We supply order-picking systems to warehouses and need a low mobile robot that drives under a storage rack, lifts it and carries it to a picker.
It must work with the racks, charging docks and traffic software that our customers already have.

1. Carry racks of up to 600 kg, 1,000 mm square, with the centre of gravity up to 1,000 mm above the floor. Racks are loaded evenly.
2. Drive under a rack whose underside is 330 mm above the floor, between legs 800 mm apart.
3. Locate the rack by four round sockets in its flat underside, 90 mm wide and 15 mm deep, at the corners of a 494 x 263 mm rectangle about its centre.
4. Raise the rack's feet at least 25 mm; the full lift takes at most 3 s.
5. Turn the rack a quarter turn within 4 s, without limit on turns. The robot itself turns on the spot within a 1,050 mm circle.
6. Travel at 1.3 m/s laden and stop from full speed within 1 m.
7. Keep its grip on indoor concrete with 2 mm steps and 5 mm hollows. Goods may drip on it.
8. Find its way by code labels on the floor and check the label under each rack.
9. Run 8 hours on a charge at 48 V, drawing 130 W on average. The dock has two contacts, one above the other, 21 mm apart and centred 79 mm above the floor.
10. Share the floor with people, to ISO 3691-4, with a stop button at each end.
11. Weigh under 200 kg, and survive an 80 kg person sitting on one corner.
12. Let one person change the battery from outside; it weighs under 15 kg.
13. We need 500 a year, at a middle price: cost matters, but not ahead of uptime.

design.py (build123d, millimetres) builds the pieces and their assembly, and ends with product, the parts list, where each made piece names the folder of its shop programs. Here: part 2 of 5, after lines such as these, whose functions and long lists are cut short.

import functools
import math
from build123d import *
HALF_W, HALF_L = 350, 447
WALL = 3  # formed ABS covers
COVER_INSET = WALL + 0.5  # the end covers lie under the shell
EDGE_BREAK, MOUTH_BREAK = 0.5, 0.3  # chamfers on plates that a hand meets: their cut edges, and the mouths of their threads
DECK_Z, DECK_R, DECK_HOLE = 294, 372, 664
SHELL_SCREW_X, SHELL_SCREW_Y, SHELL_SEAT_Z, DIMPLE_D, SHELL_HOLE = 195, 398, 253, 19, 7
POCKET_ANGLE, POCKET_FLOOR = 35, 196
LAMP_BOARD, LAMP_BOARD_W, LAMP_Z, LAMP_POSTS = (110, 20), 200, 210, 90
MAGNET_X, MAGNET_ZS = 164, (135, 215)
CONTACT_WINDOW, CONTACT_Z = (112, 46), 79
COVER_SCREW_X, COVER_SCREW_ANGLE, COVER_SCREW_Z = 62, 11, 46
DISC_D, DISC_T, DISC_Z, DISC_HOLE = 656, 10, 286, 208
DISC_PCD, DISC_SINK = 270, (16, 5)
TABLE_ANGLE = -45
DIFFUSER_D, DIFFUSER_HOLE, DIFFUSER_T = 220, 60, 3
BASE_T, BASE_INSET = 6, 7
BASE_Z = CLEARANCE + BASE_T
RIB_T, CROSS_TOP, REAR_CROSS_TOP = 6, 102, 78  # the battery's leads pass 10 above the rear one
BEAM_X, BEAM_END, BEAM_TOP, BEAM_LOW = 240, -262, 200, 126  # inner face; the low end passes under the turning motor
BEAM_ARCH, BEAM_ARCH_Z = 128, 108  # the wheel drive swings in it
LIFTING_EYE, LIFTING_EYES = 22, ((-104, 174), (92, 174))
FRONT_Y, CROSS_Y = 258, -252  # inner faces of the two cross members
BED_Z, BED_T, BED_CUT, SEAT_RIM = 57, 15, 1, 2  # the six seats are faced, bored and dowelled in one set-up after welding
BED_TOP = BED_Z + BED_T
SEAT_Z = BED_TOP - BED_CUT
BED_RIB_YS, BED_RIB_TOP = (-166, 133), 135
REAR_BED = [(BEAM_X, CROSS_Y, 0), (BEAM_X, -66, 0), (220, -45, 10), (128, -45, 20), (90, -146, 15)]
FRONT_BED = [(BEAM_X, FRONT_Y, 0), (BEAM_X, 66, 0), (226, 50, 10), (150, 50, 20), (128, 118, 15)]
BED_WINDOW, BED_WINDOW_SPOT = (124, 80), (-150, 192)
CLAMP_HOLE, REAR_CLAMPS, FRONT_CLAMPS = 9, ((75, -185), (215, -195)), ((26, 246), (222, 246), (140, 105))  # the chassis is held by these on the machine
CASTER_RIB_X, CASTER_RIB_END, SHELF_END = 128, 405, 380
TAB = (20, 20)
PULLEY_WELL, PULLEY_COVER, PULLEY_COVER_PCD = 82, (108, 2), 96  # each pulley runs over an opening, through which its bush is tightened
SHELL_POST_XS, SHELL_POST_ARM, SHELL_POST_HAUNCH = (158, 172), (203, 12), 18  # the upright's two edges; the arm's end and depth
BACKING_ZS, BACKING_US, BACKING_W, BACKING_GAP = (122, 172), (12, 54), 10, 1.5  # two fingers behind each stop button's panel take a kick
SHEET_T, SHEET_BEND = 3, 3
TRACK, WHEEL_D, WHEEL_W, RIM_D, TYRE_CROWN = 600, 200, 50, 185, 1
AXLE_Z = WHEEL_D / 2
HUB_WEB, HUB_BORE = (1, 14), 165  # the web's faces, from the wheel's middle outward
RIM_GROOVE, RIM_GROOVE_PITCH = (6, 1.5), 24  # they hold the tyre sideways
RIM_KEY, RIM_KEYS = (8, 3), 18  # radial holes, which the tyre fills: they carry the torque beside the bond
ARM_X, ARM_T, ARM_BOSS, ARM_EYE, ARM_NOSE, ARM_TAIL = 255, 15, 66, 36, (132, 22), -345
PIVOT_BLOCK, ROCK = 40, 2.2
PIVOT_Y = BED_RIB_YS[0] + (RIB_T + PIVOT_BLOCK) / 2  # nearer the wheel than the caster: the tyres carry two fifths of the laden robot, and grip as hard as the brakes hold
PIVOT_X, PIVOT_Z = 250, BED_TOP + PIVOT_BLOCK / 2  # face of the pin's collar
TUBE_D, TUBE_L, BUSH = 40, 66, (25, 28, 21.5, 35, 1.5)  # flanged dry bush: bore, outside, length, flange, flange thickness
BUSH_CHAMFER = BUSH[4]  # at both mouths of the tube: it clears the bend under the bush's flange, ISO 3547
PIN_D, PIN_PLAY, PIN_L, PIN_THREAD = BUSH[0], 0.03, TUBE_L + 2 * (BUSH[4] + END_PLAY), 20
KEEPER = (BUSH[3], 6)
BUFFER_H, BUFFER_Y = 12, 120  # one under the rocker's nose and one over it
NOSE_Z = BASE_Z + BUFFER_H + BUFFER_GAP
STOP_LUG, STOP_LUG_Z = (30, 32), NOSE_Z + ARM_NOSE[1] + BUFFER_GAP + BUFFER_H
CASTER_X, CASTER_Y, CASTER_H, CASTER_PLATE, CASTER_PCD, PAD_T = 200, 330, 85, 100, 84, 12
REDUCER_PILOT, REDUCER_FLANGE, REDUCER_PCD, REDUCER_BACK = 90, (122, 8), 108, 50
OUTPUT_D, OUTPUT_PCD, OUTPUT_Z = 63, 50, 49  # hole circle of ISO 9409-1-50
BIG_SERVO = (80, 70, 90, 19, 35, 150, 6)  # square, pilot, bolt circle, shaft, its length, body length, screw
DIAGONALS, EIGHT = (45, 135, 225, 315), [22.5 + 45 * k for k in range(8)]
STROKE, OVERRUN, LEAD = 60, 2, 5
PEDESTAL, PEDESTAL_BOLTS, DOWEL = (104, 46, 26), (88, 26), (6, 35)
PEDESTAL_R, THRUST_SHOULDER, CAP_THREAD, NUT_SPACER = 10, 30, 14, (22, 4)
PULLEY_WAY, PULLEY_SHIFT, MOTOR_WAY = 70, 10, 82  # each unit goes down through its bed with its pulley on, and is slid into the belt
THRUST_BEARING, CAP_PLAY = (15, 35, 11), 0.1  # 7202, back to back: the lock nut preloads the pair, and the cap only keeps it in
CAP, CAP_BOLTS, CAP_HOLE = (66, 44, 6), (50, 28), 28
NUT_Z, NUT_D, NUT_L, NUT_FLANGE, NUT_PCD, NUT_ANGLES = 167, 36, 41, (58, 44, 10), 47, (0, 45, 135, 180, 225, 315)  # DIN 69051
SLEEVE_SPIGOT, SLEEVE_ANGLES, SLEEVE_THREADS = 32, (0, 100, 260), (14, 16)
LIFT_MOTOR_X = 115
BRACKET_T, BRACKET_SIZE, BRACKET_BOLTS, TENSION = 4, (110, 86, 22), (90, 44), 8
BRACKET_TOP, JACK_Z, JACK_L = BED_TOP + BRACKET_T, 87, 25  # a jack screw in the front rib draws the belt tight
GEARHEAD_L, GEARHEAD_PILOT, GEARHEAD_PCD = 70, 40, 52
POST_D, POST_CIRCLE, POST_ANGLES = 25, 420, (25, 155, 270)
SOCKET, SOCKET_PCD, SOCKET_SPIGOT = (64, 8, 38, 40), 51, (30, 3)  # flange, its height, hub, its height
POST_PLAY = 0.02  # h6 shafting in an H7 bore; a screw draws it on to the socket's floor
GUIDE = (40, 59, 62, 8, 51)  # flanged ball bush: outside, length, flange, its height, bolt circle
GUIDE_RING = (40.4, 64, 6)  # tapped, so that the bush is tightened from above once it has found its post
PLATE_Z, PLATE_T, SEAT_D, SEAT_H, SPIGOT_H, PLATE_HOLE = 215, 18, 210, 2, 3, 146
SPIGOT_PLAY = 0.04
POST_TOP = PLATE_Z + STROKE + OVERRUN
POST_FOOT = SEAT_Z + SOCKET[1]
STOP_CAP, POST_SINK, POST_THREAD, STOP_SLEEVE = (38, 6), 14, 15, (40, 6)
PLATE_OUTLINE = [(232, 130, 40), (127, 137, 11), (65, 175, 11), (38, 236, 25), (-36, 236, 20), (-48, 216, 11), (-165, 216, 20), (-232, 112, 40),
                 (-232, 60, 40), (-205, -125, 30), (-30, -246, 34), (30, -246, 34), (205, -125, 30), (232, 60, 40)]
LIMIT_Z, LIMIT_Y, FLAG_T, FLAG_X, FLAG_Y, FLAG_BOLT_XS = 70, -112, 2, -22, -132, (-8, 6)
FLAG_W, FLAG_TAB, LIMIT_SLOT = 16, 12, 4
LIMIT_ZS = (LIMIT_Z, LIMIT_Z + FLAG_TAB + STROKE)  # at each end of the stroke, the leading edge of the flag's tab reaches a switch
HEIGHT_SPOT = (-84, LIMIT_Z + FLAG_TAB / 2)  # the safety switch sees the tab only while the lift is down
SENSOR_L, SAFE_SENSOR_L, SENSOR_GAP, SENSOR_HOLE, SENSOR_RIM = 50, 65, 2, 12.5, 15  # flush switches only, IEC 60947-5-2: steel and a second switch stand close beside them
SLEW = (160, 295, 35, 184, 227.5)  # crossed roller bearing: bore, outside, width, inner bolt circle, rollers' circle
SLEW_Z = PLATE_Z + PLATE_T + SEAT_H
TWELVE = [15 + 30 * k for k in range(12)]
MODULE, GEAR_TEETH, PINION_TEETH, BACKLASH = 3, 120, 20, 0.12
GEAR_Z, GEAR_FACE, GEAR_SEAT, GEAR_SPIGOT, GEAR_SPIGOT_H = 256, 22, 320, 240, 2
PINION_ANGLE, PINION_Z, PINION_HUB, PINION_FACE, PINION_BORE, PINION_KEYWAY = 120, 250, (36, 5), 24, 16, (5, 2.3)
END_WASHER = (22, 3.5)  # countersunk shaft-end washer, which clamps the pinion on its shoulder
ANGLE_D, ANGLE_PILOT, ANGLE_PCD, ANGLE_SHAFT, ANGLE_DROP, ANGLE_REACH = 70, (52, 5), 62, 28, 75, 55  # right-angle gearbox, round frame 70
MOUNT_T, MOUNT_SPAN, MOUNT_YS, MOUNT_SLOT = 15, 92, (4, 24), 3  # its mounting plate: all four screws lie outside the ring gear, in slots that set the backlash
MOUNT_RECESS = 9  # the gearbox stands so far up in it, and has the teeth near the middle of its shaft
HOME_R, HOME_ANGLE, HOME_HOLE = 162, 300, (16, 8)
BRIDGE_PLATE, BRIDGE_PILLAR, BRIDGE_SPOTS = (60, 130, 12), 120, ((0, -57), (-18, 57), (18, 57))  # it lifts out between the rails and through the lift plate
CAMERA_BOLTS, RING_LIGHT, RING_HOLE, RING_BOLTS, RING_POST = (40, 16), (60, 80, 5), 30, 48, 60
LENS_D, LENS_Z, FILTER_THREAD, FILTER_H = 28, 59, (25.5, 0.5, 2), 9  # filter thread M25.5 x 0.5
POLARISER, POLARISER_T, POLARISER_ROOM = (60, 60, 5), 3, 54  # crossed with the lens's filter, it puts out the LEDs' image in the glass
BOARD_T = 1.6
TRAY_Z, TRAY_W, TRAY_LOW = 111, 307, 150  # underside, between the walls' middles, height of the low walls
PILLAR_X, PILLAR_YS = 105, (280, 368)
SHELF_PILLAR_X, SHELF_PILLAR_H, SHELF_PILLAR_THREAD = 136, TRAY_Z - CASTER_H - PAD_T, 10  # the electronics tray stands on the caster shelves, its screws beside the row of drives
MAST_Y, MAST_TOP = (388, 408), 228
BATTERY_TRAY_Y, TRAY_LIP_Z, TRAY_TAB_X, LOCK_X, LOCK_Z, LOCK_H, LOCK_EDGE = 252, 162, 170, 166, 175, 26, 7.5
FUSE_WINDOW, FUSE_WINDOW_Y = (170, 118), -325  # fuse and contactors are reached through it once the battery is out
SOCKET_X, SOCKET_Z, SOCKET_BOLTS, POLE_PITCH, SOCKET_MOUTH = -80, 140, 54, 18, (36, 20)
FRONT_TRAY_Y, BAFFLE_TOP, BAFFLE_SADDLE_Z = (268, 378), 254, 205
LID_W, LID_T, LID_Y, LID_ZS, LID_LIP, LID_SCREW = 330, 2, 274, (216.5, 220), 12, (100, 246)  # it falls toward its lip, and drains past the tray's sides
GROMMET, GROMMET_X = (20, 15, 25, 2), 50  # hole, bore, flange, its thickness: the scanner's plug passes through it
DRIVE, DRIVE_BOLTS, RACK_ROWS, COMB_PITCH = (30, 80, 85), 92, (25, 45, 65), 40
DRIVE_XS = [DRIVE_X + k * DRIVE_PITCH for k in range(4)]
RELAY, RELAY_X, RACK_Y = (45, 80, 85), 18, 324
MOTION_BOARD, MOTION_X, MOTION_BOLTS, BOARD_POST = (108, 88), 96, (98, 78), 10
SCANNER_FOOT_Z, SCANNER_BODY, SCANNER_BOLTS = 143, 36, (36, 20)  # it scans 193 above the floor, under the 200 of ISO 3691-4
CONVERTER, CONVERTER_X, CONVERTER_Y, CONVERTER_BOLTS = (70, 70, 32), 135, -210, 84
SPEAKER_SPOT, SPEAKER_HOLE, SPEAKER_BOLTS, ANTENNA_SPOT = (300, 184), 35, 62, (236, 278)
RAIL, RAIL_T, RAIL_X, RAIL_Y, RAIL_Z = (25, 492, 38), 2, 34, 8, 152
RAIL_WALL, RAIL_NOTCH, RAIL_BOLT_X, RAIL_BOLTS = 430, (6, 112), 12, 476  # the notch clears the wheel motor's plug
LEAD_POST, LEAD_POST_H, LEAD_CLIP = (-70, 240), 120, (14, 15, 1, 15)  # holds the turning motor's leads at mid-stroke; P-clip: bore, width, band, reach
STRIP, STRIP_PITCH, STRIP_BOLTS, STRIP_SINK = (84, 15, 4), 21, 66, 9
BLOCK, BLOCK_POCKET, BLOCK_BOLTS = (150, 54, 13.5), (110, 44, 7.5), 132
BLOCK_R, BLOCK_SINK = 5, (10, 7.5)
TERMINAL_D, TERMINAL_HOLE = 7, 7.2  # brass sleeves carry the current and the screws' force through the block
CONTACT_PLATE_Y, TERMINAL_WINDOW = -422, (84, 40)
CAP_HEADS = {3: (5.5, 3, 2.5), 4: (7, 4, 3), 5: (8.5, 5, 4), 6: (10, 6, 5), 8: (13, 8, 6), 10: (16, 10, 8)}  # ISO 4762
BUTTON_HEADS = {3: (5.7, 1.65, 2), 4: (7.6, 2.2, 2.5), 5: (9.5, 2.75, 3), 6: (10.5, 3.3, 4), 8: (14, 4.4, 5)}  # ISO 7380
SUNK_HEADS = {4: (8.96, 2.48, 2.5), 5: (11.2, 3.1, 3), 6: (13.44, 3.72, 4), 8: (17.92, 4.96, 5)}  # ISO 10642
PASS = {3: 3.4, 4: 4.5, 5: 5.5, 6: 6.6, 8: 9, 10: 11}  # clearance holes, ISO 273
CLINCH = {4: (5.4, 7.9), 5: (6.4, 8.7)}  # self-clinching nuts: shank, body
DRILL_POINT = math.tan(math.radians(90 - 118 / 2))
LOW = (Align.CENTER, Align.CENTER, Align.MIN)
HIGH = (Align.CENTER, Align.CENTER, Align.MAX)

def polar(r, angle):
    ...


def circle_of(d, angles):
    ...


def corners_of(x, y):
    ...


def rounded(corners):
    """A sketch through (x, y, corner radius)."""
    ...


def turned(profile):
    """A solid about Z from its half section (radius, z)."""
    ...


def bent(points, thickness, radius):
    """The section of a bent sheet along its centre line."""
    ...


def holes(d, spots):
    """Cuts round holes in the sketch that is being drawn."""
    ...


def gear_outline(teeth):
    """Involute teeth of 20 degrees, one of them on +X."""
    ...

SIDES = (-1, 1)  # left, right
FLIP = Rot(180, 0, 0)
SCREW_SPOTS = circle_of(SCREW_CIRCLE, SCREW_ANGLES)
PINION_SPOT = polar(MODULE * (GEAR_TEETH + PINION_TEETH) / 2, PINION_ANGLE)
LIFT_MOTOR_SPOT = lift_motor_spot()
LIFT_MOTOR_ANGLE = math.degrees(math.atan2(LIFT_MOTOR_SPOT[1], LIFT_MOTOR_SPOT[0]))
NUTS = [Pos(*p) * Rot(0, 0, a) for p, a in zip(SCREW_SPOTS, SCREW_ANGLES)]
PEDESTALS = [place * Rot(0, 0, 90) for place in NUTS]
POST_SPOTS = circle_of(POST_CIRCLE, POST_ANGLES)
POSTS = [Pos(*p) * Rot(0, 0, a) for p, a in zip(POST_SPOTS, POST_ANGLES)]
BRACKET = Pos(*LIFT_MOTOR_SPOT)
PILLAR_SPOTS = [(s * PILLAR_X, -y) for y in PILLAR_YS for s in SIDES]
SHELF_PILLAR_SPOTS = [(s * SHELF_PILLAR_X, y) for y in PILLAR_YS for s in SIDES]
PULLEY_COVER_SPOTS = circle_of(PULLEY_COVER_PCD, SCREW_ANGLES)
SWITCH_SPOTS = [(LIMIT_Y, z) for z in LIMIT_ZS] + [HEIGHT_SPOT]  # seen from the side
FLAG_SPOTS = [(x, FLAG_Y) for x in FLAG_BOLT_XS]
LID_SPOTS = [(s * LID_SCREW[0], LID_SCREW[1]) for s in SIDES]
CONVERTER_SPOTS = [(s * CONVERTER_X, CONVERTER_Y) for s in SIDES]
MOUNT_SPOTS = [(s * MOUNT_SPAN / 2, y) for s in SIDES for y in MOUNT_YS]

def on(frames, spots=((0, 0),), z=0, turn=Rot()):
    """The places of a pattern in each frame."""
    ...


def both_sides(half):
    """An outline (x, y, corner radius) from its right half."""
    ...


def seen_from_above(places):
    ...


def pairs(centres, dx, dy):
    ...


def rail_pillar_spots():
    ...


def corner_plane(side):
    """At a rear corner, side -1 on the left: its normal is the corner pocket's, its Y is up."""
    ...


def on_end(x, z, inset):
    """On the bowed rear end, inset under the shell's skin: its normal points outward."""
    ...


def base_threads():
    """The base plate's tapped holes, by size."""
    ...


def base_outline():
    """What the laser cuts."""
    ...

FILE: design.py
def make_base_plate():
    with BuildPart() as plate:
        extrude(base_outline(), BASE_T, dir=(0, 0, 1))
        levels = plate.edges().group_by(Axis.Z)
        chamfer(levels[0] + levels[-1], EDGE_BREAK)
        for d, spots in base_threads().items():
            with Locations(spots), Locations(FLIP):
                CounterSinkHole(d / 2, d / 2 + MOUTH_BREAK, counter_sink_angle=90)
    return plate.part


def make_pulley_cover():
    d, t = PULLEY_COVER
    with BuildPart() as cover:
        with BuildSketch():
            Circle(d / 2)
            holes(PASS[4], PULLEY_COVER_SPOTS)
        extrude(amount=-t)
    return cover.part


def make_side_beam():
    """Drawn in the side view: X forward, Y up from the floor."""
    with BuildPart() as beam:
        with BuildSketch():
            add(rounded([(BEAM_END, BASE_Z, 0), (FRONT_Y, BASE_Z, 0), (FRONT_Y, CROSS_TOP, 0), (FRONT_Y - 30, BEAM_LOW, 20), (146, BEAM_LOW, 10), (118, BEAM_TOP, 20),
                         (-130, BEAM_TOP, 40), (BEAM_END, BEAM_LOW, 15)]))
            with Locations((0, BEAM_ARCH_Z)):
                Circle(BEAM_ARCH / 2, mode=Mode.SUBTRACT)
                Rectangle(BEAM_ARCH, BEAM_ARCH_Z, align=(Align.CENTER, Align.MAX), mode=Mode.SUBTRACT)
            holes(KEEPER[0] + 3, [(PIVOT_Y, PIVOT_Z)])
            holes(LIFTING_EYE, LIFTING_EYES)
        extrude(amount=RIB_T)
    return beam.part


def make_front_cross_member():
    """The cross members and ribs are drawn as seen from behind, Y up from the floor."""
    with BuildPart() as member:
        extrude(rounded(both_sides([(BEAM_X + 3 * RIB_T, BASE_Z, 0), (BEAM_X + 3 * RIB_T, CROSS_TOP, 3)])), RIB_T, dir=(0, 0, 1))
    return member.part


def make_rear_cross_member():
    with BuildPart() as member:
        extrude(rounded(both_sides([(BEAM_X, BASE_Z, 0), (BEAM_X, REAR_CROSS_TOP, 0)])), RIB_T, dir=(0, 0, 1))
    return member.part


def bed_rib(threads):
    with BuildPart() as rib:
        with BuildSketch():
            add(rounded(both_sides([(BEAM_X, BED_TOP, 0), (BEAM_X, BED_RIB_TOP, 0)])))
            for spot in threads:
                holes(6, [spot])
        extrude(amount=RIB_T)
    return rib.part


def make_rear_bed_rib():
    return bed_rib([])


def make_front_bed_rib():
    return bed_rib([(LIFT_MOTOR_X, JACK_Z)])


def bed_features(way):
    """Of the front (1) or the rear (-1) bed: its pedestals and posts, its dowel and clamp holes, and its threads by size."""
    mine = lambda spots: [spot for spot in spots if spot[1] * way > 0]
    pedestals, posts = ([place for place in places if place.position.Y * way > 0] for places in (PEDESTALS, POSTS))
    screws = on(PEDESTALS, corners_of(*PEDESTAL_BOLTS)) + on(POSTS, circle_of(SOCKET_PCD, DIAGONALS)) + on([BRACKET], corners_of(*BRACKET_BOLTS))
    threads = {6: mine(seen_from_above(screws) + rail_pillar_spots() + [LEAD_POST]), 4: mine(pairs(CONVERTER_SPOTS, CONVERTER_BOLTS, 0))}
    clamps = mine([(s * x, y) for x, y in REAR_CLAMPS + FRONT_CLAMPS for s in SIDES])
    return pedestals, posts, seen_from_above(on(pedestals, pairs([(0, 0)], PEDESTAL_BOLTS[0], 0))), clamps, threads


def bed_outline(way):
    """What the laser cuts."""
    pedestals, *_ = bed_features(way)
    with BuildSketch() as outline:
        add(rounded(both_sides(FRONT_BED if way > 0 else REAR_BED)))
        with Locations(on(pedestals, [(0, PULLEY_SHIFT / 2)])):
            SlotCenterToCenter(PULLEY_SHIFT, PULLEY_WAY, rotation=90, mode=Mode.SUBTRACT)
        if way > 0:
            holes(MOTOR_WAY, [LIFT_MOTOR_SPOT])
            with Locations(BED_WINDOW_SPOT):
                RectangleRounded(*BED_WINDOW, 20, mode=Mode.SUBTRACT)
    return outline.sketch


def bed_seats(way):
    pedestals, posts, *_ = bed_features(way)
    with BuildSketch() as seats:
        with Locations(pedestals):
            RectangleRounded(PEDESTAL[0] + 2 * SEAT_RIM, PEDESTAL[1] + 2 * SEAT_RIM, PEDESTAL_R + SEAT_RIM)
        with Locations(posts):
            Circle(SOCKET[0] / 2 + SEAT_RIM)
    return seats.sketch


def lift_bed(way):
    _, posts, dowels, clamps, threads = bed_features(way)
    with BuildPart() as bed:
        with BuildSketch():
            add(bed_outline(way))
            for d, spots in [(SOCKET_SPIGOT[0], seen_from_above(posts)), (DOWEL[0], dowels), (CLAMP_HOLE, clamps), *threads.items()]:
                if spots:
                    holes(d, spots)
        extrude(amount=BED_T)
        with BuildSketch(Plane.XY.offset(BED_T)):
            add(bed_seats(way))
        extrude(amount=-BED_CUT, mode=Mode.SUBTRACT)
    return bed.part


def make_rear_lift_bed():
    return lift_bed(-1)


def make_front_lift_bed():
    return lift_bed(1)


def make_pivot_block():
    with BuildPart() as block:
        Box(PIVOT_BLOCK, PIVOT_BLOCK, PIVOT_BLOCK, align=LOW)
        with Locations((0, 0, PIVOT_BLOCK)):
            CounterSinkHole(PIN_D / 2, PIN_D / 2 + 0.5, counter_sink_angle=90)
    return block.part


def make_stop_lug():
    """From the side beam's outer face."""
    reach, width = STOP_LUG
    with BuildPart() as lug:
        with BuildSketch():
            add(rounded([(0, -width / 2, 0), (reach, -width / 2, 12), (reach, width / 2, 12), (0, width / 2, 0)]))
            holes(6, [(ARM_X + ARM_T / 2 - BEAM_X - RIB_T, 0)])
        extrude(amount=PAD_T)
    return lug.part


def make_caster_rib():
    start = FRONT_Y + RIB_T
    with BuildPart() as rib:
        extrude(rounded([(start, BASE_Z, 0), (CASTER_RIB_END, BASE_Z, 0), (CASTER_RIB_END, BASE_Z + 10, 4), (SHELF_END, CASTER_H, 4), (start, CASTER_H, 0)]), RIB_T)
    return rib.part


def make_caster_shelf():
    """About the front caster's axis."""
    r, x0, y0 = CASTER_PLATE / 2, CASTER_RIB_X - RIB_T - CASTER_X, FRONT_Y + RIB_T - CASTER_Y
    with BuildPart() as shelf:
        with BuildSketch():
            add(rounded([(x0, y0, 0), (r + 2, y0, 0), (r + 2, r + 2, r - 10), (x0, r + 2, 5)]))
            holes(PASS[8], circle_of(CASTER_PCD, DIAGONALS))
            holes(6, [(ANTENNA_SPOT[0] - CASTER_X, ANTENNA_SPOT[1] - CASTER_Y)])
            holes(6, [(SHELF_PILLAR_X - CASTER_X, y - CASTER_Y) for y in PILLAR_YS])
        extrude(amount=PAD_T)
    return shelf.part


def make_cover_tab():
    """About its screw."""
    with BuildPart() as tab:
        with BuildSketch():
            with Locations((0, BASE_Z - COVER_SCREW_Z + 0.15)):
                Rectangle(*TAB, align=(Align.CENTER, Align.MIN))
            fillet(vertices().group_by(Axis.Y)[-1], 3)
            holes(4, [(0, 0)])
        extrude(amount=-RIB_T)
    return tab.part


def make_shell_post():
    """Seen from behind, Y up from the floor; the top shell is screwed to its arm."""
    (inner, outer), (end, depth), top = SHELL_POST_XS, SHELL_POST_ARM, SHELL_SEAT_Z - WALL
    with BuildPart() as post:
        extrude(rounded([(inner, BASE_Z, 0), (outer, BASE_Z, 0), (outer, top - depth - SHELL_POST_HAUNCH, 10), (outer + SHELL_POST_HAUNCH, top - depth, 3), (end, top - depth, 3),
                         (end, top, 2), (inner, top, 10)]), PAD_T, dir=(0, 0, 1))
        with Locations(Plane((SHELL_SCREW_X, top, PAD_T / 2), z_dir=(0, 1, 0))):
            Hole(5 / 2)
    return post.part


def make_stop_backing():
    """From the right front shell post along the back of the control pocket, seen from above."""
    along = lambda u, back: (*(-c for c in tuple(corner_plane(-1).from_local_coords((u, 0, POCKET_FLOOR - WALL - BACKING_GAP - back)))[:2]), 3)
    with BuildPart() as finger:
        extrude(rounded([along(BACKING_US[0], BACKING_W), *(along(u, 0) for u in BACKING_US), *((SHELL_POST_XS[1], SHELL_SCREW_Y - s * PAD_T / 2, 0) for s in SIDES)]), RIB_T, dir=(0, 0, 1))
    return finger.part


def make_switch_bracket():
    """Drawn in the side view. It reaches forward from the rear bed's rib, over the belt."""
    rib, nose, low, top = BED_RIB_YS[0] + RIB_T / 2, HEIGHT_SPOT[0] + SENSOR_RIM, LIMIT_ZS[0] - SENSOR_RIM, LIMIT_ZS[1] + SENSOR_RIM
    with BuildPart() as bracket:
        with BuildSketch():
            add(rounded([(rib, BED_TOP, 0), (LIMIT_Y - 2 * SENSOR_RIM, BED_TOP, 0), (LIMIT_Y - SENSOR_RIM + 3, low, 8), (nose, low, 8), (nose, HEIGHT_SPOT[1] + SENSOR_RIM, 8),
                         (LIMIT_Y + SENSOR_RIM - 3, top, 8), (LIMIT_Y - SENSOR_RIM, top, 8), (rib, BED_RIB_TOP - RIB_T, 0)]))
            with Locations(SWITCH_SPOTS):  # slots for setting the switches
                SlotCenterToCenter(LIMIT_SLOT, SENSOR_HOLE, rotation=90, mode=Mode.SUBTRACT)
        extrude(amount=RIB_T)
    return bracket.part


def make_contact_plate():
    """About the middle of the contacts."""
    w, h, _ = BLOCK
    with BuildPart() as plate:
        with BuildSketch():
            add(rounded([(-w / 2, BASE_Z - CONTACT_Z, 0), (w / 2, BASE_Z - CONTACT_Z, 0), (w / 2, h / 2, 5), (-w / 2, h / 2, 5)]))
            RectangleRounded(*TERMINAL_WINDOW, 4, mode=Mode.SUBTRACT)
            holes(5, pairs([(0, 0)], BLOCK_BOLTS, 0))
        extrude(amount=-RIB_T)
    return plate.part


# ================================================================ Rockers and wheels
def make_rocker_arm():
    """Drawn in the side view: X forward, Y up from the floor."""
    nose, nose_top, eye = ARM_NOSE[0], NOSE_Z + ARM_NOSE[1], PIVOT_Z - ARM_EYE
    with BuildPart() as arm:
        with BuildSketch():
            add(rounded([(nose, NOSE_Z, 4), (nose, nose_top, 4), (BUFFER_Y - 30, nose_top, 20), (40, AXLE_Z + 40, 0), (-30, AXLE_Z + 45, 0),
                         (ARM_TAIL, CASTER_H + PAD_T + 6, 4), (ARM_TAIL, CASTER_H - 8, 4), (PIVOT_Y, eye, 60), (-30, eye, 0), (30, NOSE_Z, 0)]))
            with Locations((0, AXLE_Z)):
                Circle(ARM_BOSS)
            holes(TUBE_D + 0.3, [(PIVOT_Y, PIVOT_Z)])
            holes(REDUCER_PILOT, [(0, AXLE_Z)])
            holes(6, [(x, y + AXLE_Z) for x, y in circle_of(REDUCER_PCD, EIGHT)])
        extrude(amount=ARM_T)
    return arm.part


def make_pivot_tube():
    bore, r = BUSH[1] / 2, TUBE_D / 2
    return turned([(bore + BUSH_CHAMFER, 0), (r - 0.5, 0), (r, 0.5), (r, TUBE_L - 0.5), (r - 0.5, TUBE_L), (bore + BUSH_CHAMFER, TUBE_L), (bore, TUBE_L - BUSH_CHAMFER), (bore, BUSH_CHAMFER)])


def make_caster_pad():
    """About the rear caster's axis."""
    r, reach = CASTER_PLATE / 2 + 4, ARM_X - CASTER_X
    with BuildPart() as pad:
        with BuildSketch():
            add(rounded([(reach, ARM_TAIL + CASTER_Y + 2, 0), (reach, r, 0), (-r, r, r - 1), (-r, -r, r - 1), (reach - 26, -r, 20)]))
            holes(PASS[8], circle_of(CASTER_PCD, DIAGONALS))
        extrude(amount=PAD_T)
    return pad.part


def pin_profile():
    """From the collar's outer face; a screw draws the collar on to the pivot block."""
    r, collar, back = (PIN_D - PIN_PLAY) / 2, KEEPER[0] / 2, BEAM_X - PIVOT_X
    start = back - PIVOT_BLOCK + 1
    return [(0, start), (r - 1, start), (r, start + 1), (r, back), (collar, back), (collar, 0), (r, 0), (r, PIN_L - 1), (r - 1, PIN_L), (0, PIN_L)]


def make_pivot_pin():
    with BuildPart() as pin:
        add(turned(pin_profile()))
        with Locations(Pos(0, 0, pin_profile()[0][1]) * FLIP, Pos(0, 0, PIN_L)):
            Hole(8 / 2, PIN_THREAD)
    return pin.part


def make_keeper_plate():
    with BuildPart() as keeper:
        Cylinder(KEEPER[0] / 2, KEEPER[1], align=LOW)
        Hole(PASS[8] / 2)
    return keeper.part


def hub_profile():
    half, rim, bore, pilot = WHEEL_W / 2, RIM_D / 2, HUB_BORE / 2, OUTPUT_D / 2 + 0.015
    (inner, outer), seat = HUB_WEB, ARM_X + OUTPUT_Z - TRACK / 2
    return [(16, seat), (pilot, seat), (pilot, inner + 0.5), (pilot + 0.5, inner), (bore - 4, inner), (bore, inner - 4), (bore, -half), (rim, -half), (rim, half),
            (bore, half), (bore, outer + 4), (bore - 4, outer), (16, outer)]


def rim_keys():
    """The grooves and holes in the rim, as solids."""
    (width, depth), (d, deep) = RIM_GROOVE, RIM_KEY
    hole = turned([(0, 0), (d / 2, 0), (d / 2, -deep), (0, -deep - d / 2 * DRILL_POINT)])
    grooves = [Pos(0, 0, (s * RIM_GROOVE_PITCH - width) / 2) * ring(RIM_D - 2 * depth, RIM_D, width) for s in SIDES]
    return grooves + [Rot(0, 0, 360 * (k + 0.5) / RIM_KEYS) * Pos(RIM_D / 2, 0) * Rot(0, 90, 0) * hole for k in range(RIM_KEYS)]


def make_wheel_hub():
    with BuildPart() as hub:
        add(turned(hub_profile()))
        add(rim_keys(), mode=Mode.SUBTRACT)
        with Locations(circle_of(OUTPUT_PCD, EIGHT)):
            Cylinder(PASS[6] / 2, WHEEL_W, mode=Mode.SUBTRACT)
    return hub.part


def make_tyre():
    half, r = WHEEL_W / 2, WHEEL_D / 2
    with BuildPart() as tyre:
        with BuildSketch(Plane.XZ):
            with BuildLine():
                Polyline((r - TYRE_CROWN, -half + 1), (RIM_D / 2, -half), (RIM_D / 2, half), (r - TYRE_CROWN, half - 1))
                ThreePointArc((r - TYRE_CROWN, half - 1), (r, 0), (r - TYRE_CROWN, -half + 1))
            make_face()
            fillet(vertices().sort_by(Axis.X)[-2:], 3)
        revolve(axis=Axis.Z)
        add(rim_keys())
    return tyre.part


# ================================================================ Lift
def make_screw_pedestal():
    """It bridges the pulley's way in the bed and seats the screw's two bearings; their lock nut stands free under it."""
    height, seat = PEDESTAL[2], THRUST_BEARING[1] / 2
    with BuildPart() as pedestal:
        with BuildSketch():
            RectangleRounded(*PEDESTAL[:2], PEDESTAL_R)
            holes(PASS[6], corners_of(*PEDESTAL_BOLTS))
            holes(DOWEL[0] + 0.03, pairs([(0, 0)], PEDESTAL_BOLTS[0], 0))
        extrude(amount=height)
        with Locations((0, 0, height)):
            CounterBoreHole(THRUST_SHOULDER / 2, seat, 2 * THRUST_BEARING[2] + CAP_PLAY)
            Cone(seat, seat + 0.5, 0.5, align=HIGH, mode=Mode.SUBTRACT)
            with Locations(corners_of(*CAP_BOLTS)):
                Hole(5 / 2, CAP_THREAD)
    return pedestal.part


def make_bearing_cap():
    with BuildPart() as cap:
        with BuildSketch():
            RectangleRounded(*CAP[:2], 6)
            holes(CAP_HOLE, [(0, 0)])
            holes(PASS[5], corners_of(*CAP_BOLTS))
        extrude(amount=CAP[2])
    return cap.part


def sleeve_profile():
    height, r, bore, spigot = PLATE_Z - NUT_Z, NUT_FLANGE[0] / 2, NUT_D / 2 + 0.02, SLEEVE_SPIGOT / 2 - 0.1
    return [(bore + 0.5, 0), (r - 0.5, 0), (r, 0.5), (r, height - 0.5), (r - 0.5, height), (spigot, height), (spigot, height + 3), (spigot - 1, height + 4), (12, height + 4),
            (12, NUT_L + 1), (bore, NUT_L + 1), (bore, 0.5)]


def make_nut_sleeve():
    with BuildPart() as sleeve:
        add(turned(sleeve_profile()))
        with Locations(circle_of(NUT_PCD, NUT_ANGLES)):
            Cylinder(6 / 2, SLEEVE_THREADS[0], align=LOW, mode=Mode.SUBTRACT)
        with Locations((0, 0, PLATE_Z - NUT_Z)), Locations(circle_of(NUT_PCD, SLEEVE_ANGLES)):
            Cylinder(6 / 2, SLEEVE_THREADS[1], align=HIGH, mode=Mode.SUBTRACT)
    return sleeve.part


def socket_profile():
    flange, flange_h, hub, height = SOCKET
    bore, screw, spigot, foot = (POST_D + POST_PLAY) / 2, PASS[6] / 2, (SOCKET_SPIGOT[0] - SPIGOT_PLAY) / 2, -SOCKET_SPIGOT[1]
    return [(POST_SINK / 2, foot), (spigot - 0.5, foot), (spigot, foot + 0.5), (spigot, 0), (flange / 2 - 0.5, 0), (flange / 2, 0.5), (flange / 2, flange_h - 0.5), (flange / 2 - 0.5, flange_h),
            (hub / 2, flange_h), (hub / 2, height - 0.5), (hub / 2 - 0.5, height), (bore + 0.7, height), (bore, height - 0.7), (bore, flange_h), (screw, flange_h), (screw, foot + POST_SINK / 2 - screw)]


def make_post_socket():
    with BuildPart() as socket:
        add(turned(socket_profile()))
        with Locations(circle_of(SOCKET_PCD, DIAGONALS)):
            Cylinder(PASS[6] / 2, SOCKET[1], align=LOW, mode=Mode.SUBTRACT)
    return socket.part


def make_guide_post():
    with BuildPart() as post:
        Cylinder(POST_D / 2, POST_TOP - POST_FOOT, align=LOW)
        chamfer(post.edges().filter_by(GeomType.CIRCLE), 1)
        with Locations(FLIP, Pos(0, 0, POST_TOP - POST_FOOT)):
            Hole(6 / 2, POST_THREAD)
    return post.part


def make_stop_sleeve():
    d, wall = STOP_SLEEVE
    with BuildPart() as sleeve:
        Cylinder(d / 2, PLATE_Z - GUIDE[1] - OVERRUN - SEAT_Z - SOCKET[3], align=LOW)
        Hole(d / 2 - wall)
    return sleeve.part


def make_guide_bush_ring():
    bore, outside, t = GUIDE_RING
    with BuildPart() as clamp:
        with BuildSketch():
            Circle(outside / 2)
            holes(bore, [(0, 0)])
            holes(5, circle_of(GUIDE[4], DIAGONALS))
        extrude(amount=t)
    return clamp.part


def make_stop_cap():
    d, t = STOP_CAP
    with BuildPart() as cap:
        Cylinder(d / 2, t, align=LOW)
        with Locations((0, 0, t)):
            CounterSinkHole(PASS[6] / 2, POST_SINK / 2, counter_sink_angle=90)
    return cap.part


def make_lift_motor_bracket():
    """About the motor's axis; the jack screw pushes on its flange."""
    width, length, height = BRACKET_SIZE
    back = (BRACKET_T - length) / 2
    with BuildPart() as bracket:
        with BuildSketch(Plane.YZ):
            add(bent([(back, height), (back, BRACKET_T / 2), (length / 2, BRACKET_T / 2)], BRACKET_T, BRACKET_T))
        extrude(amount=width / 2, both=True)
        fillet(bracket.edges().filter_by(Axis.Z).group_by(Axis.Y)[-1], 10)
        with BuildSketch():
            Circle(GEARHEAD_PILOT / 2 + 0.15)
            with Locations(circle_of(GEARHEAD_PCD, [a + LIFT_MOTOR_ANGLE for a in DIAGONALS])):
                Circle(PASS[5] / 2)
            with Locations(corners_of(*BRACKET_BOLTS)):  # slots for tightening the belt
                SlotCenterToCenter(TENSION, PASS[6], rotation=90)
        extrude(amount=BRACKET_T, mode=Mode.SUBTRACT)
    return bracket.part


def lift_plate_outline():
    with BuildSketch() as outline:
        add(rounded(PLATE_OUTLINE))
        with Locations((PINION_SPOT[0], PINION_SPOT[1] + 30)):  # the turning reducer slides in here
            SlotCenterToCenter(60 + MOUNT_SLOT, ANGLE_D + 2, rotation=90, mode=Mode.SUBTRACT)
    return outline.sketch


def lift_plate_holes():
    """By size; those of 4 and 6 are tapped."""
    return {
        STOP_CAP[0] + 3: list(POST_SPOTS),
        SLEEVE_SPIGOT + 0.4: SCREW_SPOTS,
        SENSOR_HOLE: [polar(HOME_R, HOME_ANGLE)],
        PASS[10]: circle_of(SLEW[3], TWELVE),
        PASS[6]: seen_from_above(on(NUTS, circle_of(NUT_PCD, SLEEVE_ANGLES))),
        6: seen_from_above(on([Pos(*PINION_SPOT)], MOUNT_SPOTS)),
        PASS[5]: seen_from_above(on(POSTS, circle_of(GUIDE[4], DIAGONALS))),
        4: FLAG_SPOTS,
    }


def make_lift_plate():
    with BuildPart() as plate:
        extrude(lift_plate_outline(), PLATE_T)
        Cylinder(SEAT_D / 2, PLATE_T + SEAT_H, align=LOW)
        Cylinder((SLEW[0] - SPIGOT_PLAY) / 2, PLATE_T + SEAT_H + SPIGOT_H, align=LOW)
        chamfer(plate.edges().sort_by(Axis.Z)[-1], 0.5)
        Hole(PLATE_HOLE / 2)
        for d, spots in lift_plate_holes().items():
            with Locations(spots):
                Hole(d / 2)
    return plate.part


def make_limit_flag():
    """Hangs from z = 0; the limit switches and the height switch see the tab at its foot."""
    drop = PLATE_Z - LIMIT_Z
    with BuildPart() as flag:
        with BuildSketch(Plane.XZ.offset(-FLAG_Y)):
            add(bent([(FLAG_BOLT_XS[1] + 7, -FLAG_T / 2), (FLAG_X, -FLAG_T / 2), (FLAG_X, -drop)], FLAG_T, FLAG_T))
        extrude(amount=FLAG_W / 2, both=True)
        with Locations((FLAG_X, FLAG_Y, -drop)):
            Box(FLAG_T, HEIGHT_SPOT[0] + FLAG_W / 2 - FLAG_Y, FLAG_TAB, align=(Align.CENTER, Align.MIN, Align.MIN))
        with Locations(FLAG_SPOTS):
            Hole(PASS[4] / 2, FLAG_T)
    return flag.part

# ================================================================ Turning drive
def gear_profile():
    tip, seat, top, rest = MODULE * (GEAR_TEETH + 2) / 2, SLEW[1] / 2 + 0.02, DISC_Z - GEAR_Z, SLEW_Z + SLEW[2] - GEAR_Z
    spigot, pane, lip, ring = GEAR_SPIGOT / 2, DIFFUSER_D / 2 + 0.4, top + GEAR_SPIGOT_H, SLEW[4] / 2 + 8
    return [(seat + 1, 0), (tip, 0), (tip, GEAR_FACE), (GEAR_SEAT / 2, GEAR_FACE), (GEAR_SEAT / 2, top), (spigot, top), (spigot, lip - 0.5), (spigot - 0.5, lip), (pane, lip),
            (pane, lip - DIFFUSER_T), (DISC_HOLE / 2, lip - DIFFUSER_T), (DISC_HOLE / 2, rest + 7), (ring, rest + 7), (ring, rest), (seat, rest), (seat, 1)]


def make_ring_gear():
    with BuildPart() as gear:
        extrude(gear_outline(GEAR_TEETH), 2 * GEAR_FACE, dir=(0, 0, 1))
        add(turned([(r + 1 if r > GEAR_SEAT / 2 else r, z) for r, z in gear_profile()]), mode=Mode.INTERSECT)
        with BuildSketch():
            with Locations(circle_of(DISC_PCD, TWELVE)):
                Circle(10 / 2)
            with PolarLocations(DISC_PCD / 2, 4):
                Circle(8 / 2)
        extrude(amount=2 * GEAR_FACE, mode=Mode.SUBTRACT)
        with Locations(polar(HOME_R, HOME_ANGLE - TABLE_ANGLE)):  # the home switch finds this hole
            Cylinder(HOME_HOLE[0] / 2, HOME_HOLE[1], align=LOW, mode=Mode.SUBTRACT)
    return gear.part


def pinion_profile():
    (hub, hub_h), tip, bore = PINION_HUB, MODULE * (PINION_TEETH + 2) / 2, PINION_BORE / 2
    return [(bore + 0.5, 0), (hub / 2 - 0.5, 0), (hub / 2, 0.5), (hub / 2, hub_h), (tip, hub_h), (tip, hub_h + PINION_FACE), (bore, hub_h + PINION_FACE), (bore, 0.5)]


def make_pinion():
    with BuildPart() as pinion:
        extrude(gear_outline(PINION_TEETH), PINION_HUB[1] + PINION_FACE, dir=(0, 0, 1))
        add(turned([(r + 1 if r > PINION_HUB[0] / 2 else r, z) for r, z in pinion_profile()]), mode=Mode.INTERSECT)
        Box(PINION_BORE / 2 + PINION_KEYWAY[1], PINION_KEYWAY[0], 100, align=(Align.MIN, Align.CENTER, Align.CENTER), mode=Mode.SUBTRACT)  # keyway, DIN 6885
    return pinion.part


def turn_drive_outline():
    """About the pinion's axis."""
    r, wing = ANGLE_D / 2 + 7, MOUNT_SPAN / 2 + 10
    return rounded(both_sides([(wing, r, 12), (wing, -10, 10), (r - 14, -r, 20)]))


def make_turn_drive_plate():
    with BuildPart() as plate:
        with BuildSketch():
            add(turn_drive_outline())
            holes(ANGLE_PILOT[0] + 0.1, [(0, 0)])
            holes(PASS[5], circle_of(ANGLE_PCD, DIAGONALS))
            with Locations(MOUNT_SPOTS):
                SlotCenterToCenter(MOUNT_SLOT, PASS[6], rotation=90, mode=Mode.SUBTRACT)
        extrude(amount=MOUNT_T)
        Cylinder(ANGLE_D / 2 + 0.5, MOUNT_RECESS, align=LOW, mode=Mode.SUBTRACT)
    return plate.part


# ================================================================ Camera bridge and trays
def make_camera_bridge():
    """Each camera takes two of its four threads, across a diagonal; the screws' tips run out into the other camera's free holes."""
    with BuildPart() as bridge:
        with BuildSketch():
            RectangleRounded(*BRIDGE_PLATE)
            holes(PASS[6], BRIDGE_SPOTS)
            holes(PASS[4], corners_of(RING_BOLTS, RING_BOLTS))
            holes(3, corners_of(*CAMERA_BOLTS))
        extrude(amount=-SHEET_T)
    return bridge.part


def ring_light_pane(hole):
    with BuildPart() as pane:
        with BuildSketch():
            RectangleRounded(*POLARISER)
            holes(hole, [(0, 0)])
            holes(PASS[4], corners_of(RING_BOLTS, RING_BOLTS))
        extrude(amount=POLARISER_T)
    return pane.part


def make_polariser_frame():
    """Black: it lets no light out at the side."""
    return ring_light_pane(POLARISER_ROOM)


def make_ring_polariser():
    """The barrel of the lens's filter reaches through it."""
    return ring_light_pane(LENS_D + 1)


def make_harness_rail():
    """An angle: its back lies at x = 0, its underside at z = 0."""
    width, length, height = RAIL
    with BuildPart() as rail:
        with BuildSketch(Plane.XZ):
            add(bent([(RAIL_T / 2, height), (RAIL_T / 2, RAIL_T / 2), (width, RAIL_T / 2)], RAIL_T, RAIL_T))
        extrude(amount=RAIL_WALL / 2, both=True)
        fillet(rail.edges().filter_by(Axis.X).group_by(Axis.Z)[-1], 10)
        with BuildSketch():
            with Locations((width, 0)):
                RectangleRounded(width - 2 * RAIL_T, length, 6, align=(Align.MAX, Align.CENTER))
        extrude(amount=RAIL_T)
        with BuildSketch():
            with Locations((width, 0)):
                RectangleRounded(2 * RAIL_NOTCH[0], RAIL_NOTCH[1], 4)
            with Locations(pairs([(RAIL_BOLT_X, 0)], 0, RAIL_BOLTS)):
                Circle(PASS[6] / 2)
        extrude(amount=RAIL_T, mode=Mode.SUBTRACT)
    return rail.part


def tray(wall_outline, pillar_spots):
    """A tray at the rear: a floor with holes for its pillars, and two walls of that outline (y, z, radius)."""
    half = [(TRAY_W / 2, DECK_Z), (TRAY_W / 2, TRAY_Z + SHEET_T / 2)]
    with BuildPart(mode=Mode.PRIVATE) as pan:
        with BuildSketch(Plane.XZ):
            add(bent(half + [(-x, z) for x, z in half[::-1]], SHEET_T, SHEET_BEND))
        extrude(amount=HALF_L)
        with BuildSketch(Plane.YZ):
            add(rounded(wall_outline))
        extrude(amount=HALF_W, both=True, mode=Mode.INTERSECT)
        with BuildSketch(Plane.XY.offset(TRAY_Z)):
            with Locations(pillar_spots):
                Circle(PASS[6] / 2)
        extrude(amount=SHEET_T, mode=Mode.SUBTRACT)
    return pan.part


def upright(y, way, top):
    """A flange bent up from a tray's floor, where that ends at y."""
    middle = y + way * (SHEET_BEND + SHEET_T / 2)
    with BuildPart(mode=Mode.PRIVATE) as flange:
        with BuildSketch(Plane.YZ):
            add(bent([(y - way, TRAY_Z + SHEET_T / 2), (middle, TRAY_Z + SHEET_T / 2), (middle, top)], SHEET_T, SHEET_BEND))
        extrude(amount=TRAY_W / 2 - 3 * SHEET_T, both=True)
        fillet(flange.edges().filter_by(Axis.Y).group_by(Axis.Z)[-1], 5)
    return flange.part


def magnet_plane(side, z):
    return on_end(side * MAGNET_X, z, COVER_INSET + WALL + 0.2)  # on a film of adhesive


def make_battery_tray():
    near, far, wall = -BATTERY_TRAY_Y, -MAST_Y[1], TRAY_W / 2
    with BuildPart() as pan:
        add(tray([(near, TRAY_Z - 1, 0), (near, TRAY_LOW, 5), (-MAST_Y[0] + 70, TRAY_LOW, 20), (-MAST_Y[0], MAST_TOP, 10), (far, MAST_TOP, 3), (far, TRAY_Z - 1, 0)], PILLAR_SPOTS))
        add(upright(near, 1, TRAY_LIP_Z))
        tabs = [(LOCK_Z, LOCK_H, (wall, far - SHEET_BEND - SHEET_T / 2), LOCK_X + LOCK_EDGE, 0)]  # the battery's ears are screwed to these
        for z in MAGNET_ZS:  # the door's magnets stick to these
            face = magnet_plane(1, z).offset(-3.15 - SHEET_T / 2)
            slope = face.x_dir.Y / face.x_dir.X
            tabs.append((z, 18, (wall, face.origin.Y - (face.origin.X - wall) * slope), TRAY_TAB_X, slope))
        for z, height, (x, y), end, slope in tabs:
            with BuildPart(mode=Mode.PRIVATE) as tab:
                with BuildSketch(Plane.XY.offset(z)):
                    add(bent([(x, far + 1), (x, y), (end, y + (end - x) * slope)], SHEET_T, SHEET_BEND))
                extrude(amount=height / 2, both=True)
            add([tab.part, tab.part.mirror(Plane.YZ)])
        with BuildSketch(Plane.XY.offset(TRAY_Z)):
            with Locations((0, FUSE_WINDOW_Y)):
                RectangleRounded(*FUSE_WINDOW, 10)
        extrude(amount=SHEET_T, mode=Mode.SUBTRACT)
        with BuildSketch(Plane.XZ.offset(BATTERY_TRAY_Y)):
            with Locations((SOCKET_X, SOCKET_Z)):
                RectangleRounded(*SOCKET_MOUTH, 3)
                with GridLocations(SOCKET_BOLTS, 0, 2, 1):
                    Circle(CLINCH[4][0] / 2)
        extrude(amount=-10, mode=Mode.SUBTRACT)
        with BuildSketch(Plane.XZ.offset(-far)):
            with Locations(pairs([(0, LOCK_Z)], 2 * LOCK_X, 0)):
                Circle(CLINCH[5][0] / 2)
        extrude(amount=10, mode=Mode.SUBTRACT)
    return pan.part


def rack_screw_spots():
    return pairs([(x, RACK_Y) for x in (*DRIVE_XS, RELAY_X)], 0, DRIVE_BOLTS)


def board_post_spots():
    return [(MOTION_X + x, RACK_Y + y) for x, y in corners_of(*MOTION_BOLTS)]


def scanner_screw_spots():
    return [(x, SCANNER_FOOT_Z + SCANNER_BODY / 2 + z) for x, z in corners_of(*SCANNER_BOLTS)]


def make_electronics_tray():
    """Drawn at the rear like the battery tray, and turned round to the front. Its tall flange carries the scanner and closes the slot behind it."""
    near, far = (-y for y in FRONT_TRAY_Y)
    with BuildPart() as pan:
        add(tray([(near, TRAY_Z - 1, 0), (near, TRAY_LOW, 5), (far, TRAY_LOW, 5), (far, TRAY_Z - 1, 0)], [(-x, -y) for x, y in SHELF_PILLAR_SPOTS]))
        add(upright(far, -1, BAFFLE_TOP))
        with BuildSketch(Plane.XY.offset(TRAY_Z)):
            for d, spots in ((CLINCH[4][0], rack_screw_spots()), (3, board_post_spots())):
                with Locations([(-x, -y) for x, y in spots]):
                    Circle(d / 2)
        extrude(amount=SHEET_T, mode=Mode.SUBTRACT)
        with BuildSketch(Plane.XZ.offset(-far)):
            with Locations(scanner_screw_spots()):
                Circle(PASS[3] / 2)
            with Locations(LID_SPOTS):
                Circle(PASS[4] / 2)
            with Locations((-GROMMET_X, SCANNER_FOOT_Z)):  # way for the scanner's lead, with room for the paint
                Circle(GROMMET[0] / 2 + 0.1)
        extrude(amount=10, mode=Mode.SUBTRACT)
    return pan.part


def make_drip_lid():
    """It roofs the electronics tray, under the gap round the turntable."""
    front, (low, high) = FRONT_TRAY_Y[1] + SHEET_BEND - LID_T / 2, LID_ZS
    with BuildPart() as lid:
        with BuildSketch(Plane.YZ):
            add(bent([(LID_Y, low + LID_LIP), (LID_Y, low), (front, high), (front, BAFFLE_TOP)], LID_T, LID_T))
        extrude(amount=LID_W / 2, both=True)
        fillet(lid.edges().filter_by(Axis.Y).group_by(Axis.Z)[-1], 5)
        with BuildSketch(Plane.XZ.offset(-front)):
            with Locations(LID_SPOTS):
                Circle(CLINCH[4][0] / 2)
        extrude(amount=LID_T, both=True, mode=Mode.SUBTRACT)
    return lid.part


def strip_screw_spots():
    return corners_of(STRIP_BOLTS, STRIP_PITCH)


def make_contact_block():
    with BuildPart() as block:
        with BuildSketch():
            RectangleRounded(*BLOCK[:2], BLOCK_R)
        extrude(amount=BLOCK[2])
        with BuildSketch(Plane.XY.offset(BLOCK[2])):
            RectangleRounded(*BLOCK_POCKET[:2], BLOCK_R - 1)
        extrude(amount=-BLOCK_POCKET[2], mode=Mode.SUBTRACT)
        with Locations((0, 0, BLOCK[2])):
            with Locations(strip_screw_spots()):
                Hole(TERMINAL_HOLE / 2)
            with GridLocations(BLOCK_BOLTS, 0, 2, 1):
                CounterBoreHole(PASS[5] / 2, BLOCK_SINK[0] / 2, BLOCK_SINK[1])
    return block.part


def make_contact_strip():
    with BuildPart() as strip:
        with BuildSketch():
            SlotOverall(*STRIP[:2])
        extrude(amount=STRIP[2])
        with Locations((0, 0, STRIP[2])), GridLocations(STRIP_BOLTS, 0, 2, 1):
            CounterSinkHole(PASS[4] / 2, STRIP_SINK / 2, counter_sink_angle=90)
    return strip.part


# ================================================================ Circuit boards
def make_motion_board():
    with BuildPart() as board:
        with BuildSketch():
            RectangleRounded(*MOTION_BOARD, 3)
            holes(3.2, corners_of(*MOTION_BOLTS))
        extrude(amount=BOARD_T)
    return board.part


def make_ring_light_board():
    with BuildPart() as board:
        with BuildSketch():
            RectangleRounded(*RING_LIGHT)
            holes(RING_HOLE, [(0, 0)])
            holes(4.3, corners_of(RING_BOLTS, RING_BOLTS))
        extrude(amount=BOARD_T)
    return board.part


def make_lamp_board():
    with BuildPart() as board:
        with BuildSketch():
            RectangleRounded(*LAMP_BOARD, 2)
            holes(2.7, pairs([(0, 0)], LAMP_POSTS, 0))
        extrude(amount=BOARD_T)
    return board.part


# ================================================================ Bought: fasteners
def socket_screw(profile, key, top, depth):
    with BuildPart(mode=Mode.PRIVATE) as screw:
        add(turned(profile))
        with BuildSketch(Plane.XY.offset(top)):
            RegularPolygon(key / 2, 6, major_radius=False)
        extrude(amount=-depth, mode=Mode.SUBTRACT)
    return screw.part


def tip(d, length):
    return [(0, -length), (0.4 * d, -length), (d / 2, 0.1 * d - length)]


@functools.cache
def make_cap_screw(d, length):
    head, h, key = CAP_HEADS[d]
    return socket_screw(tip(d, length) + [(d / 2, 0), (head / 2, 0), (head / 2, 0.9 * h), (head / 2 - 0.1 * h, h), (0, h)], key, h, 0.55 * h)


@functools.cache
def make_button_screw(d, length):
    head, h, key = BUTTON_HEADS[d]
    return socket_screw(tip(d, length) + [(d / 2, 0), (head / 2, 0), (head / 2, 0.15 * h), (0.42 * head, 0.6 * h), (0.27 * head, h), (0, h)], key, h, 0.6 * h)


@functools.cache
def make_sunk_screw(d, length):
    head, h, key = SUNK_HEADS[d]
    return socket_screw(tip(d, length) + [(d / 2, -h), (head / 2, 0), (0, 0)], key, 0, 0.65 * h)


@functools.cache
def make_set_screw(d, length):
    return socket_screw(tip(d, length) + [(d / 2, 0), (0, 0)], d / 2, 0, d / 2)


def make_tapping_screw():
    with BuildPart() as screw:
        add(turned([(0, -6.5), (0.2, -6.5), (1.1, -4.75), (1.1, 0), (2.1, 0), (2.1, 1.05), (1.4, 1.8), (0, 1.8)]))
        with Locations((0, 0, 1.8)), PolarLocations(0, 2, 0, 180):
            Box(2, 0.5, 2, mode=Mode.SUBTRACT)
    return screw.part


def hexagon(flats, height, bore=0):
    with BuildPart(mode=Mode.PRIVATE) as nut:
        with BuildSketch():
            RegularPolygon(flats / 2, 6, major_radius=False)
            if bore:
                holes(bore, [(0, 0)])
        extrude(amount=height)
    return nut.part


def ring(bore, outside, height, inner_edge=0, outer_edge=0):
    """With a chamfer at both ends of its bore, or of its outside."""
    side = lambda r, edge: [(r + edge, 0), (r, abs(edge)), (r, height - abs(edge)), (r + edge, height)] if edge else [(r, 0), (r, height)]
    return turned(side(outside / 2, -outer_edge) + side(bore / 2, inner_edge)[::-1])


def make_end_washer():
    d, t = END_WASHER
    with BuildPart() as washer:
        Cylinder(d / 2, t, align=LOW)
        with Locations((0, 0, t)):
            CounterSinkHole(PASS[5] / 2, SUNK_HEADS[5][0] / 2, counter_sink_angle=90)
    return washer.part


def make_dowel():
    d, length = DOWEL
    return turned([(0, 0), (0.4 * d, 0), (d / 2, 0.1 * d), (d / 2, length - 0.1 * d), (0.4 * d, length), (0, length)])


def make_clinch_nut(d):
    shank, body = CLINCH[d]
    return turned([(d / 2, -0.9), (shank / 2, -0.9), (shank / 2, 0), (body / 2, 0), (body / 2, 2), (d / 2, 2)])


def make_terminal_nut():
    with BuildPart() as nut:
        add(hexagon(7, 3.2, 4))
        add(turned([(2, 3.2), (3.3, 3.2), (3.3, 4.5), (2.8, 5), (2, 5)]))
    return nut.part


def make_standoff(d, flats, length, stud, depth=None):
    """Tapped at the top; a stud below, or with no stud tapped there too."""
    with BuildPart() as standoff:
        add(hexagon(flats, length))
        with Locations((0, 0, length)):
            Cylinder(d / 2, depth or 2.5 * d, align=HIGH, mode=Mode.SUBTRACT)
        if stud:
            Cylinder(d / 2, stud, align=HIGH)
        else:
            Cylinder(d / 2, 2.5 * d, align=LOW, mode=Mode.SUBTRACT)
    return standoff.part


def make_rubber_buffer(size):
    d, h, stud, length = size
    return turned([(0, -length), (stud / 2, -length), (stud / 2, 0), (d / 2, 0), (d / 2, h - 2), (d / 2 - 2, h), (0, h)])


def make_pivot_bush():
    bore, outside, length, flange, t = BUSH
    return turned([(bore / 2 + 0.01, t), (flange / 2, t), (flange / 2, 0), (outside / 2, 0), (outside / 2, t - length + 0.6), (outside / 2 - 0.2, t - length), (bore / 2 + 0.01, t - length)])


# ================================================================ Bought: motors and reducers
def make_servo_case(size):
    """Its face lies on z = 0; brake and encoder are in its tail, the plugs point to +Y."""
    square, pilot, circle, shaft, _, length, screw = size
    with BuildPart() as case:
        with BuildSketch():
            RectangleRounded(square, square, 5)
            holes(PASS[screw], circle_of(circle, DIAGONALS))
        extrude(amount=-8)
        with BuildSketch(Plane.XY.offset(-8)):
            Rectangle(square, square)
            Rectangle(circle - 2 * screw - 1, 2 * square, rotation=45, mode=Mode.INTERSECT)
            Rectangle(circle - 2 * screw - 1, 2 * square, rotation=-45, mode=Mode.INTERSECT)
        extrude(amount=8 - length)
        Cylinder(pilot / 2 - 0.02, 3, align=LOW)
        with Locations([(0, square / 2 + 5, z) for z in servo_plugs(size)]):
            Box(18, 14, 20)
        with Locations((0, 0, -15)):
            Cylinder(0.28 * square + 0.5, 0.42 * length + 2, align=HIGH, mode=Mode.SUBTRACT)
        with Locations((0, 0, 3)):
            Cylinder(shaft / 2 + 0.05, length - 10, align=HIGH, mode=Mode.SUBTRACT)
    return case.part


def servo_plugs(size):
    """Power, encoder and, on a wheel motor, the brake."""
    return (-0.45 * size[5], 15 - size[5], -0.68 * size[5])[: 3 if size == BIG_SERVO else 2]


def make_servo_rotor(size):
    square, _, _, shaft, reach, length, _ = size
    r, core, end = shaft / 2, 0.28 * square, -16 - 0.42 * length
    return turned([(0, 15 - length), (r, 15 - length), (r, end), (core, end), (core, -16), (r, -16), (r, reach - 1), (r - 1, reach), (0, reach)])


def clamp_seat(size):
    """Where the screw sits that draws a reducer's hub shut on the motor's shaft."""
    return Plane((0.75 * size[3], 3, 11), x_dir=(1, 0, 0), z_dir=(0, 1, 0)).location


def motor_adapter(size, depth):
    """The square end of a reducer, from the motor's face on z = 0."""
    square, pilot, circle, shaft, *_, screw = size
    with BuildPart(mode=Mode.PRIVATE) as adapter:
        with BuildSketch():
            RectangleRounded(square, square, 5)
        extrude(amount=depth)
        Cylinder(pilot / 2, 4, align=LOW, mode=Mode.SUBTRACT)
        Cylinder(1.25 * shaft, 18, align=LOW, mode=Mode.SUBTRACT)
        with Locations(circle_of(circle, DIAGONALS)):
            Cylinder(screw / 2, 14, align=LOW, mode=Mode.SUBTRACT)
        with Locations(clamp_seat(size)):  # the clamp screw is reached through this hole
            Cylinder(screw, square, align=LOW, mode=Mode.SUBTRACT)
    return adapter.part


def make_reducer_input(size, length):
    """The clamping hub and sun shaft, from the motor's face on z = 0."""
    shaft, reach, screw = *size[3:5], size[6] - 1
    with BuildPart() as hub:
        add(turned([(shaft / 2 + 0.5, 5), (shaft, 5), (shaft, length), (0, length), (0, reach + 1), (shaft / 2, reach + 1), (shaft / 2, 5.5)]))
        Box(2 * shaft, 1.5, reach, align=(Align.MIN, Align.CENTER, Align.MIN), mode=Mode.SUBTRACT)
        with Locations(clamp_seat(size)):
            Cylinder(CAP_HEADS[screw][0] / 2 + 0.25, shaft, align=LOW, mode=Mode.SUBTRACT)
            Cylinder(PASS[screw] / 2, 3, align=HIGH, mode=Mode.SUBTRACT)
            Cylinder(screw / 2, 2 * shaft, align=HIGH, mode=Mode.SUBTRACT)
    return hub.part


def make_wheel_reducer_housing():
    flange, t = REDUCER_FLANGE
    with BuildPart() as housing:
        add(turned([(0, -30), (42, -30), (42, -t), (flange / 2, -t), (flange / 2, 0), (REDUCER_PILOT / 2 - 0.01, 0), (REDUCER_PILOT / 2 - 0.01, OUTPUT_Z - 8), (REDUCER_PILOT / 2 - 2, OUTPUT_Z - 6), (0, OUTPUT_Z - 6)]))
        with Locations((0, 0, -REDUCER_BACK)):
            add(motor_adapter(BIG_SERVO, 20))
        Cylinder(BIG_SERVO[3] + 0.05, REDUCER_BACK, align=HIGH, mode=Mode.SUBTRACT)
        with Locations((0, 0, -9.2)):
            Cylinder(OUTPUT_D / 2 + 0.05, 60, align=LOW, mode=Mode.SUBTRACT)
        with Locations(circle_of(REDUCER_PCD, EIGHT)):
            Cylinder(PASS[6] / 2, t, align=HIGH, mode=Mode.SUBTRACT)
    return housing.part


def make_wheel_reducer_output():
    with BuildPart() as output:
        add(turned([(0, -9), (OUTPUT_D / 2, -9), (OUTPUT_D / 2, OUTPUT_Z - 0.5), (OUTPUT_D / 2 - 0.5, OUTPUT_Z), (0, OUTPUT_Z)]))
        with Locations((0, 0, OUTPUT_Z)), Locations(circle_of(OUTPUT_PCD, EIGHT)):
            Hole(6 / 2, 13)
    return output.part
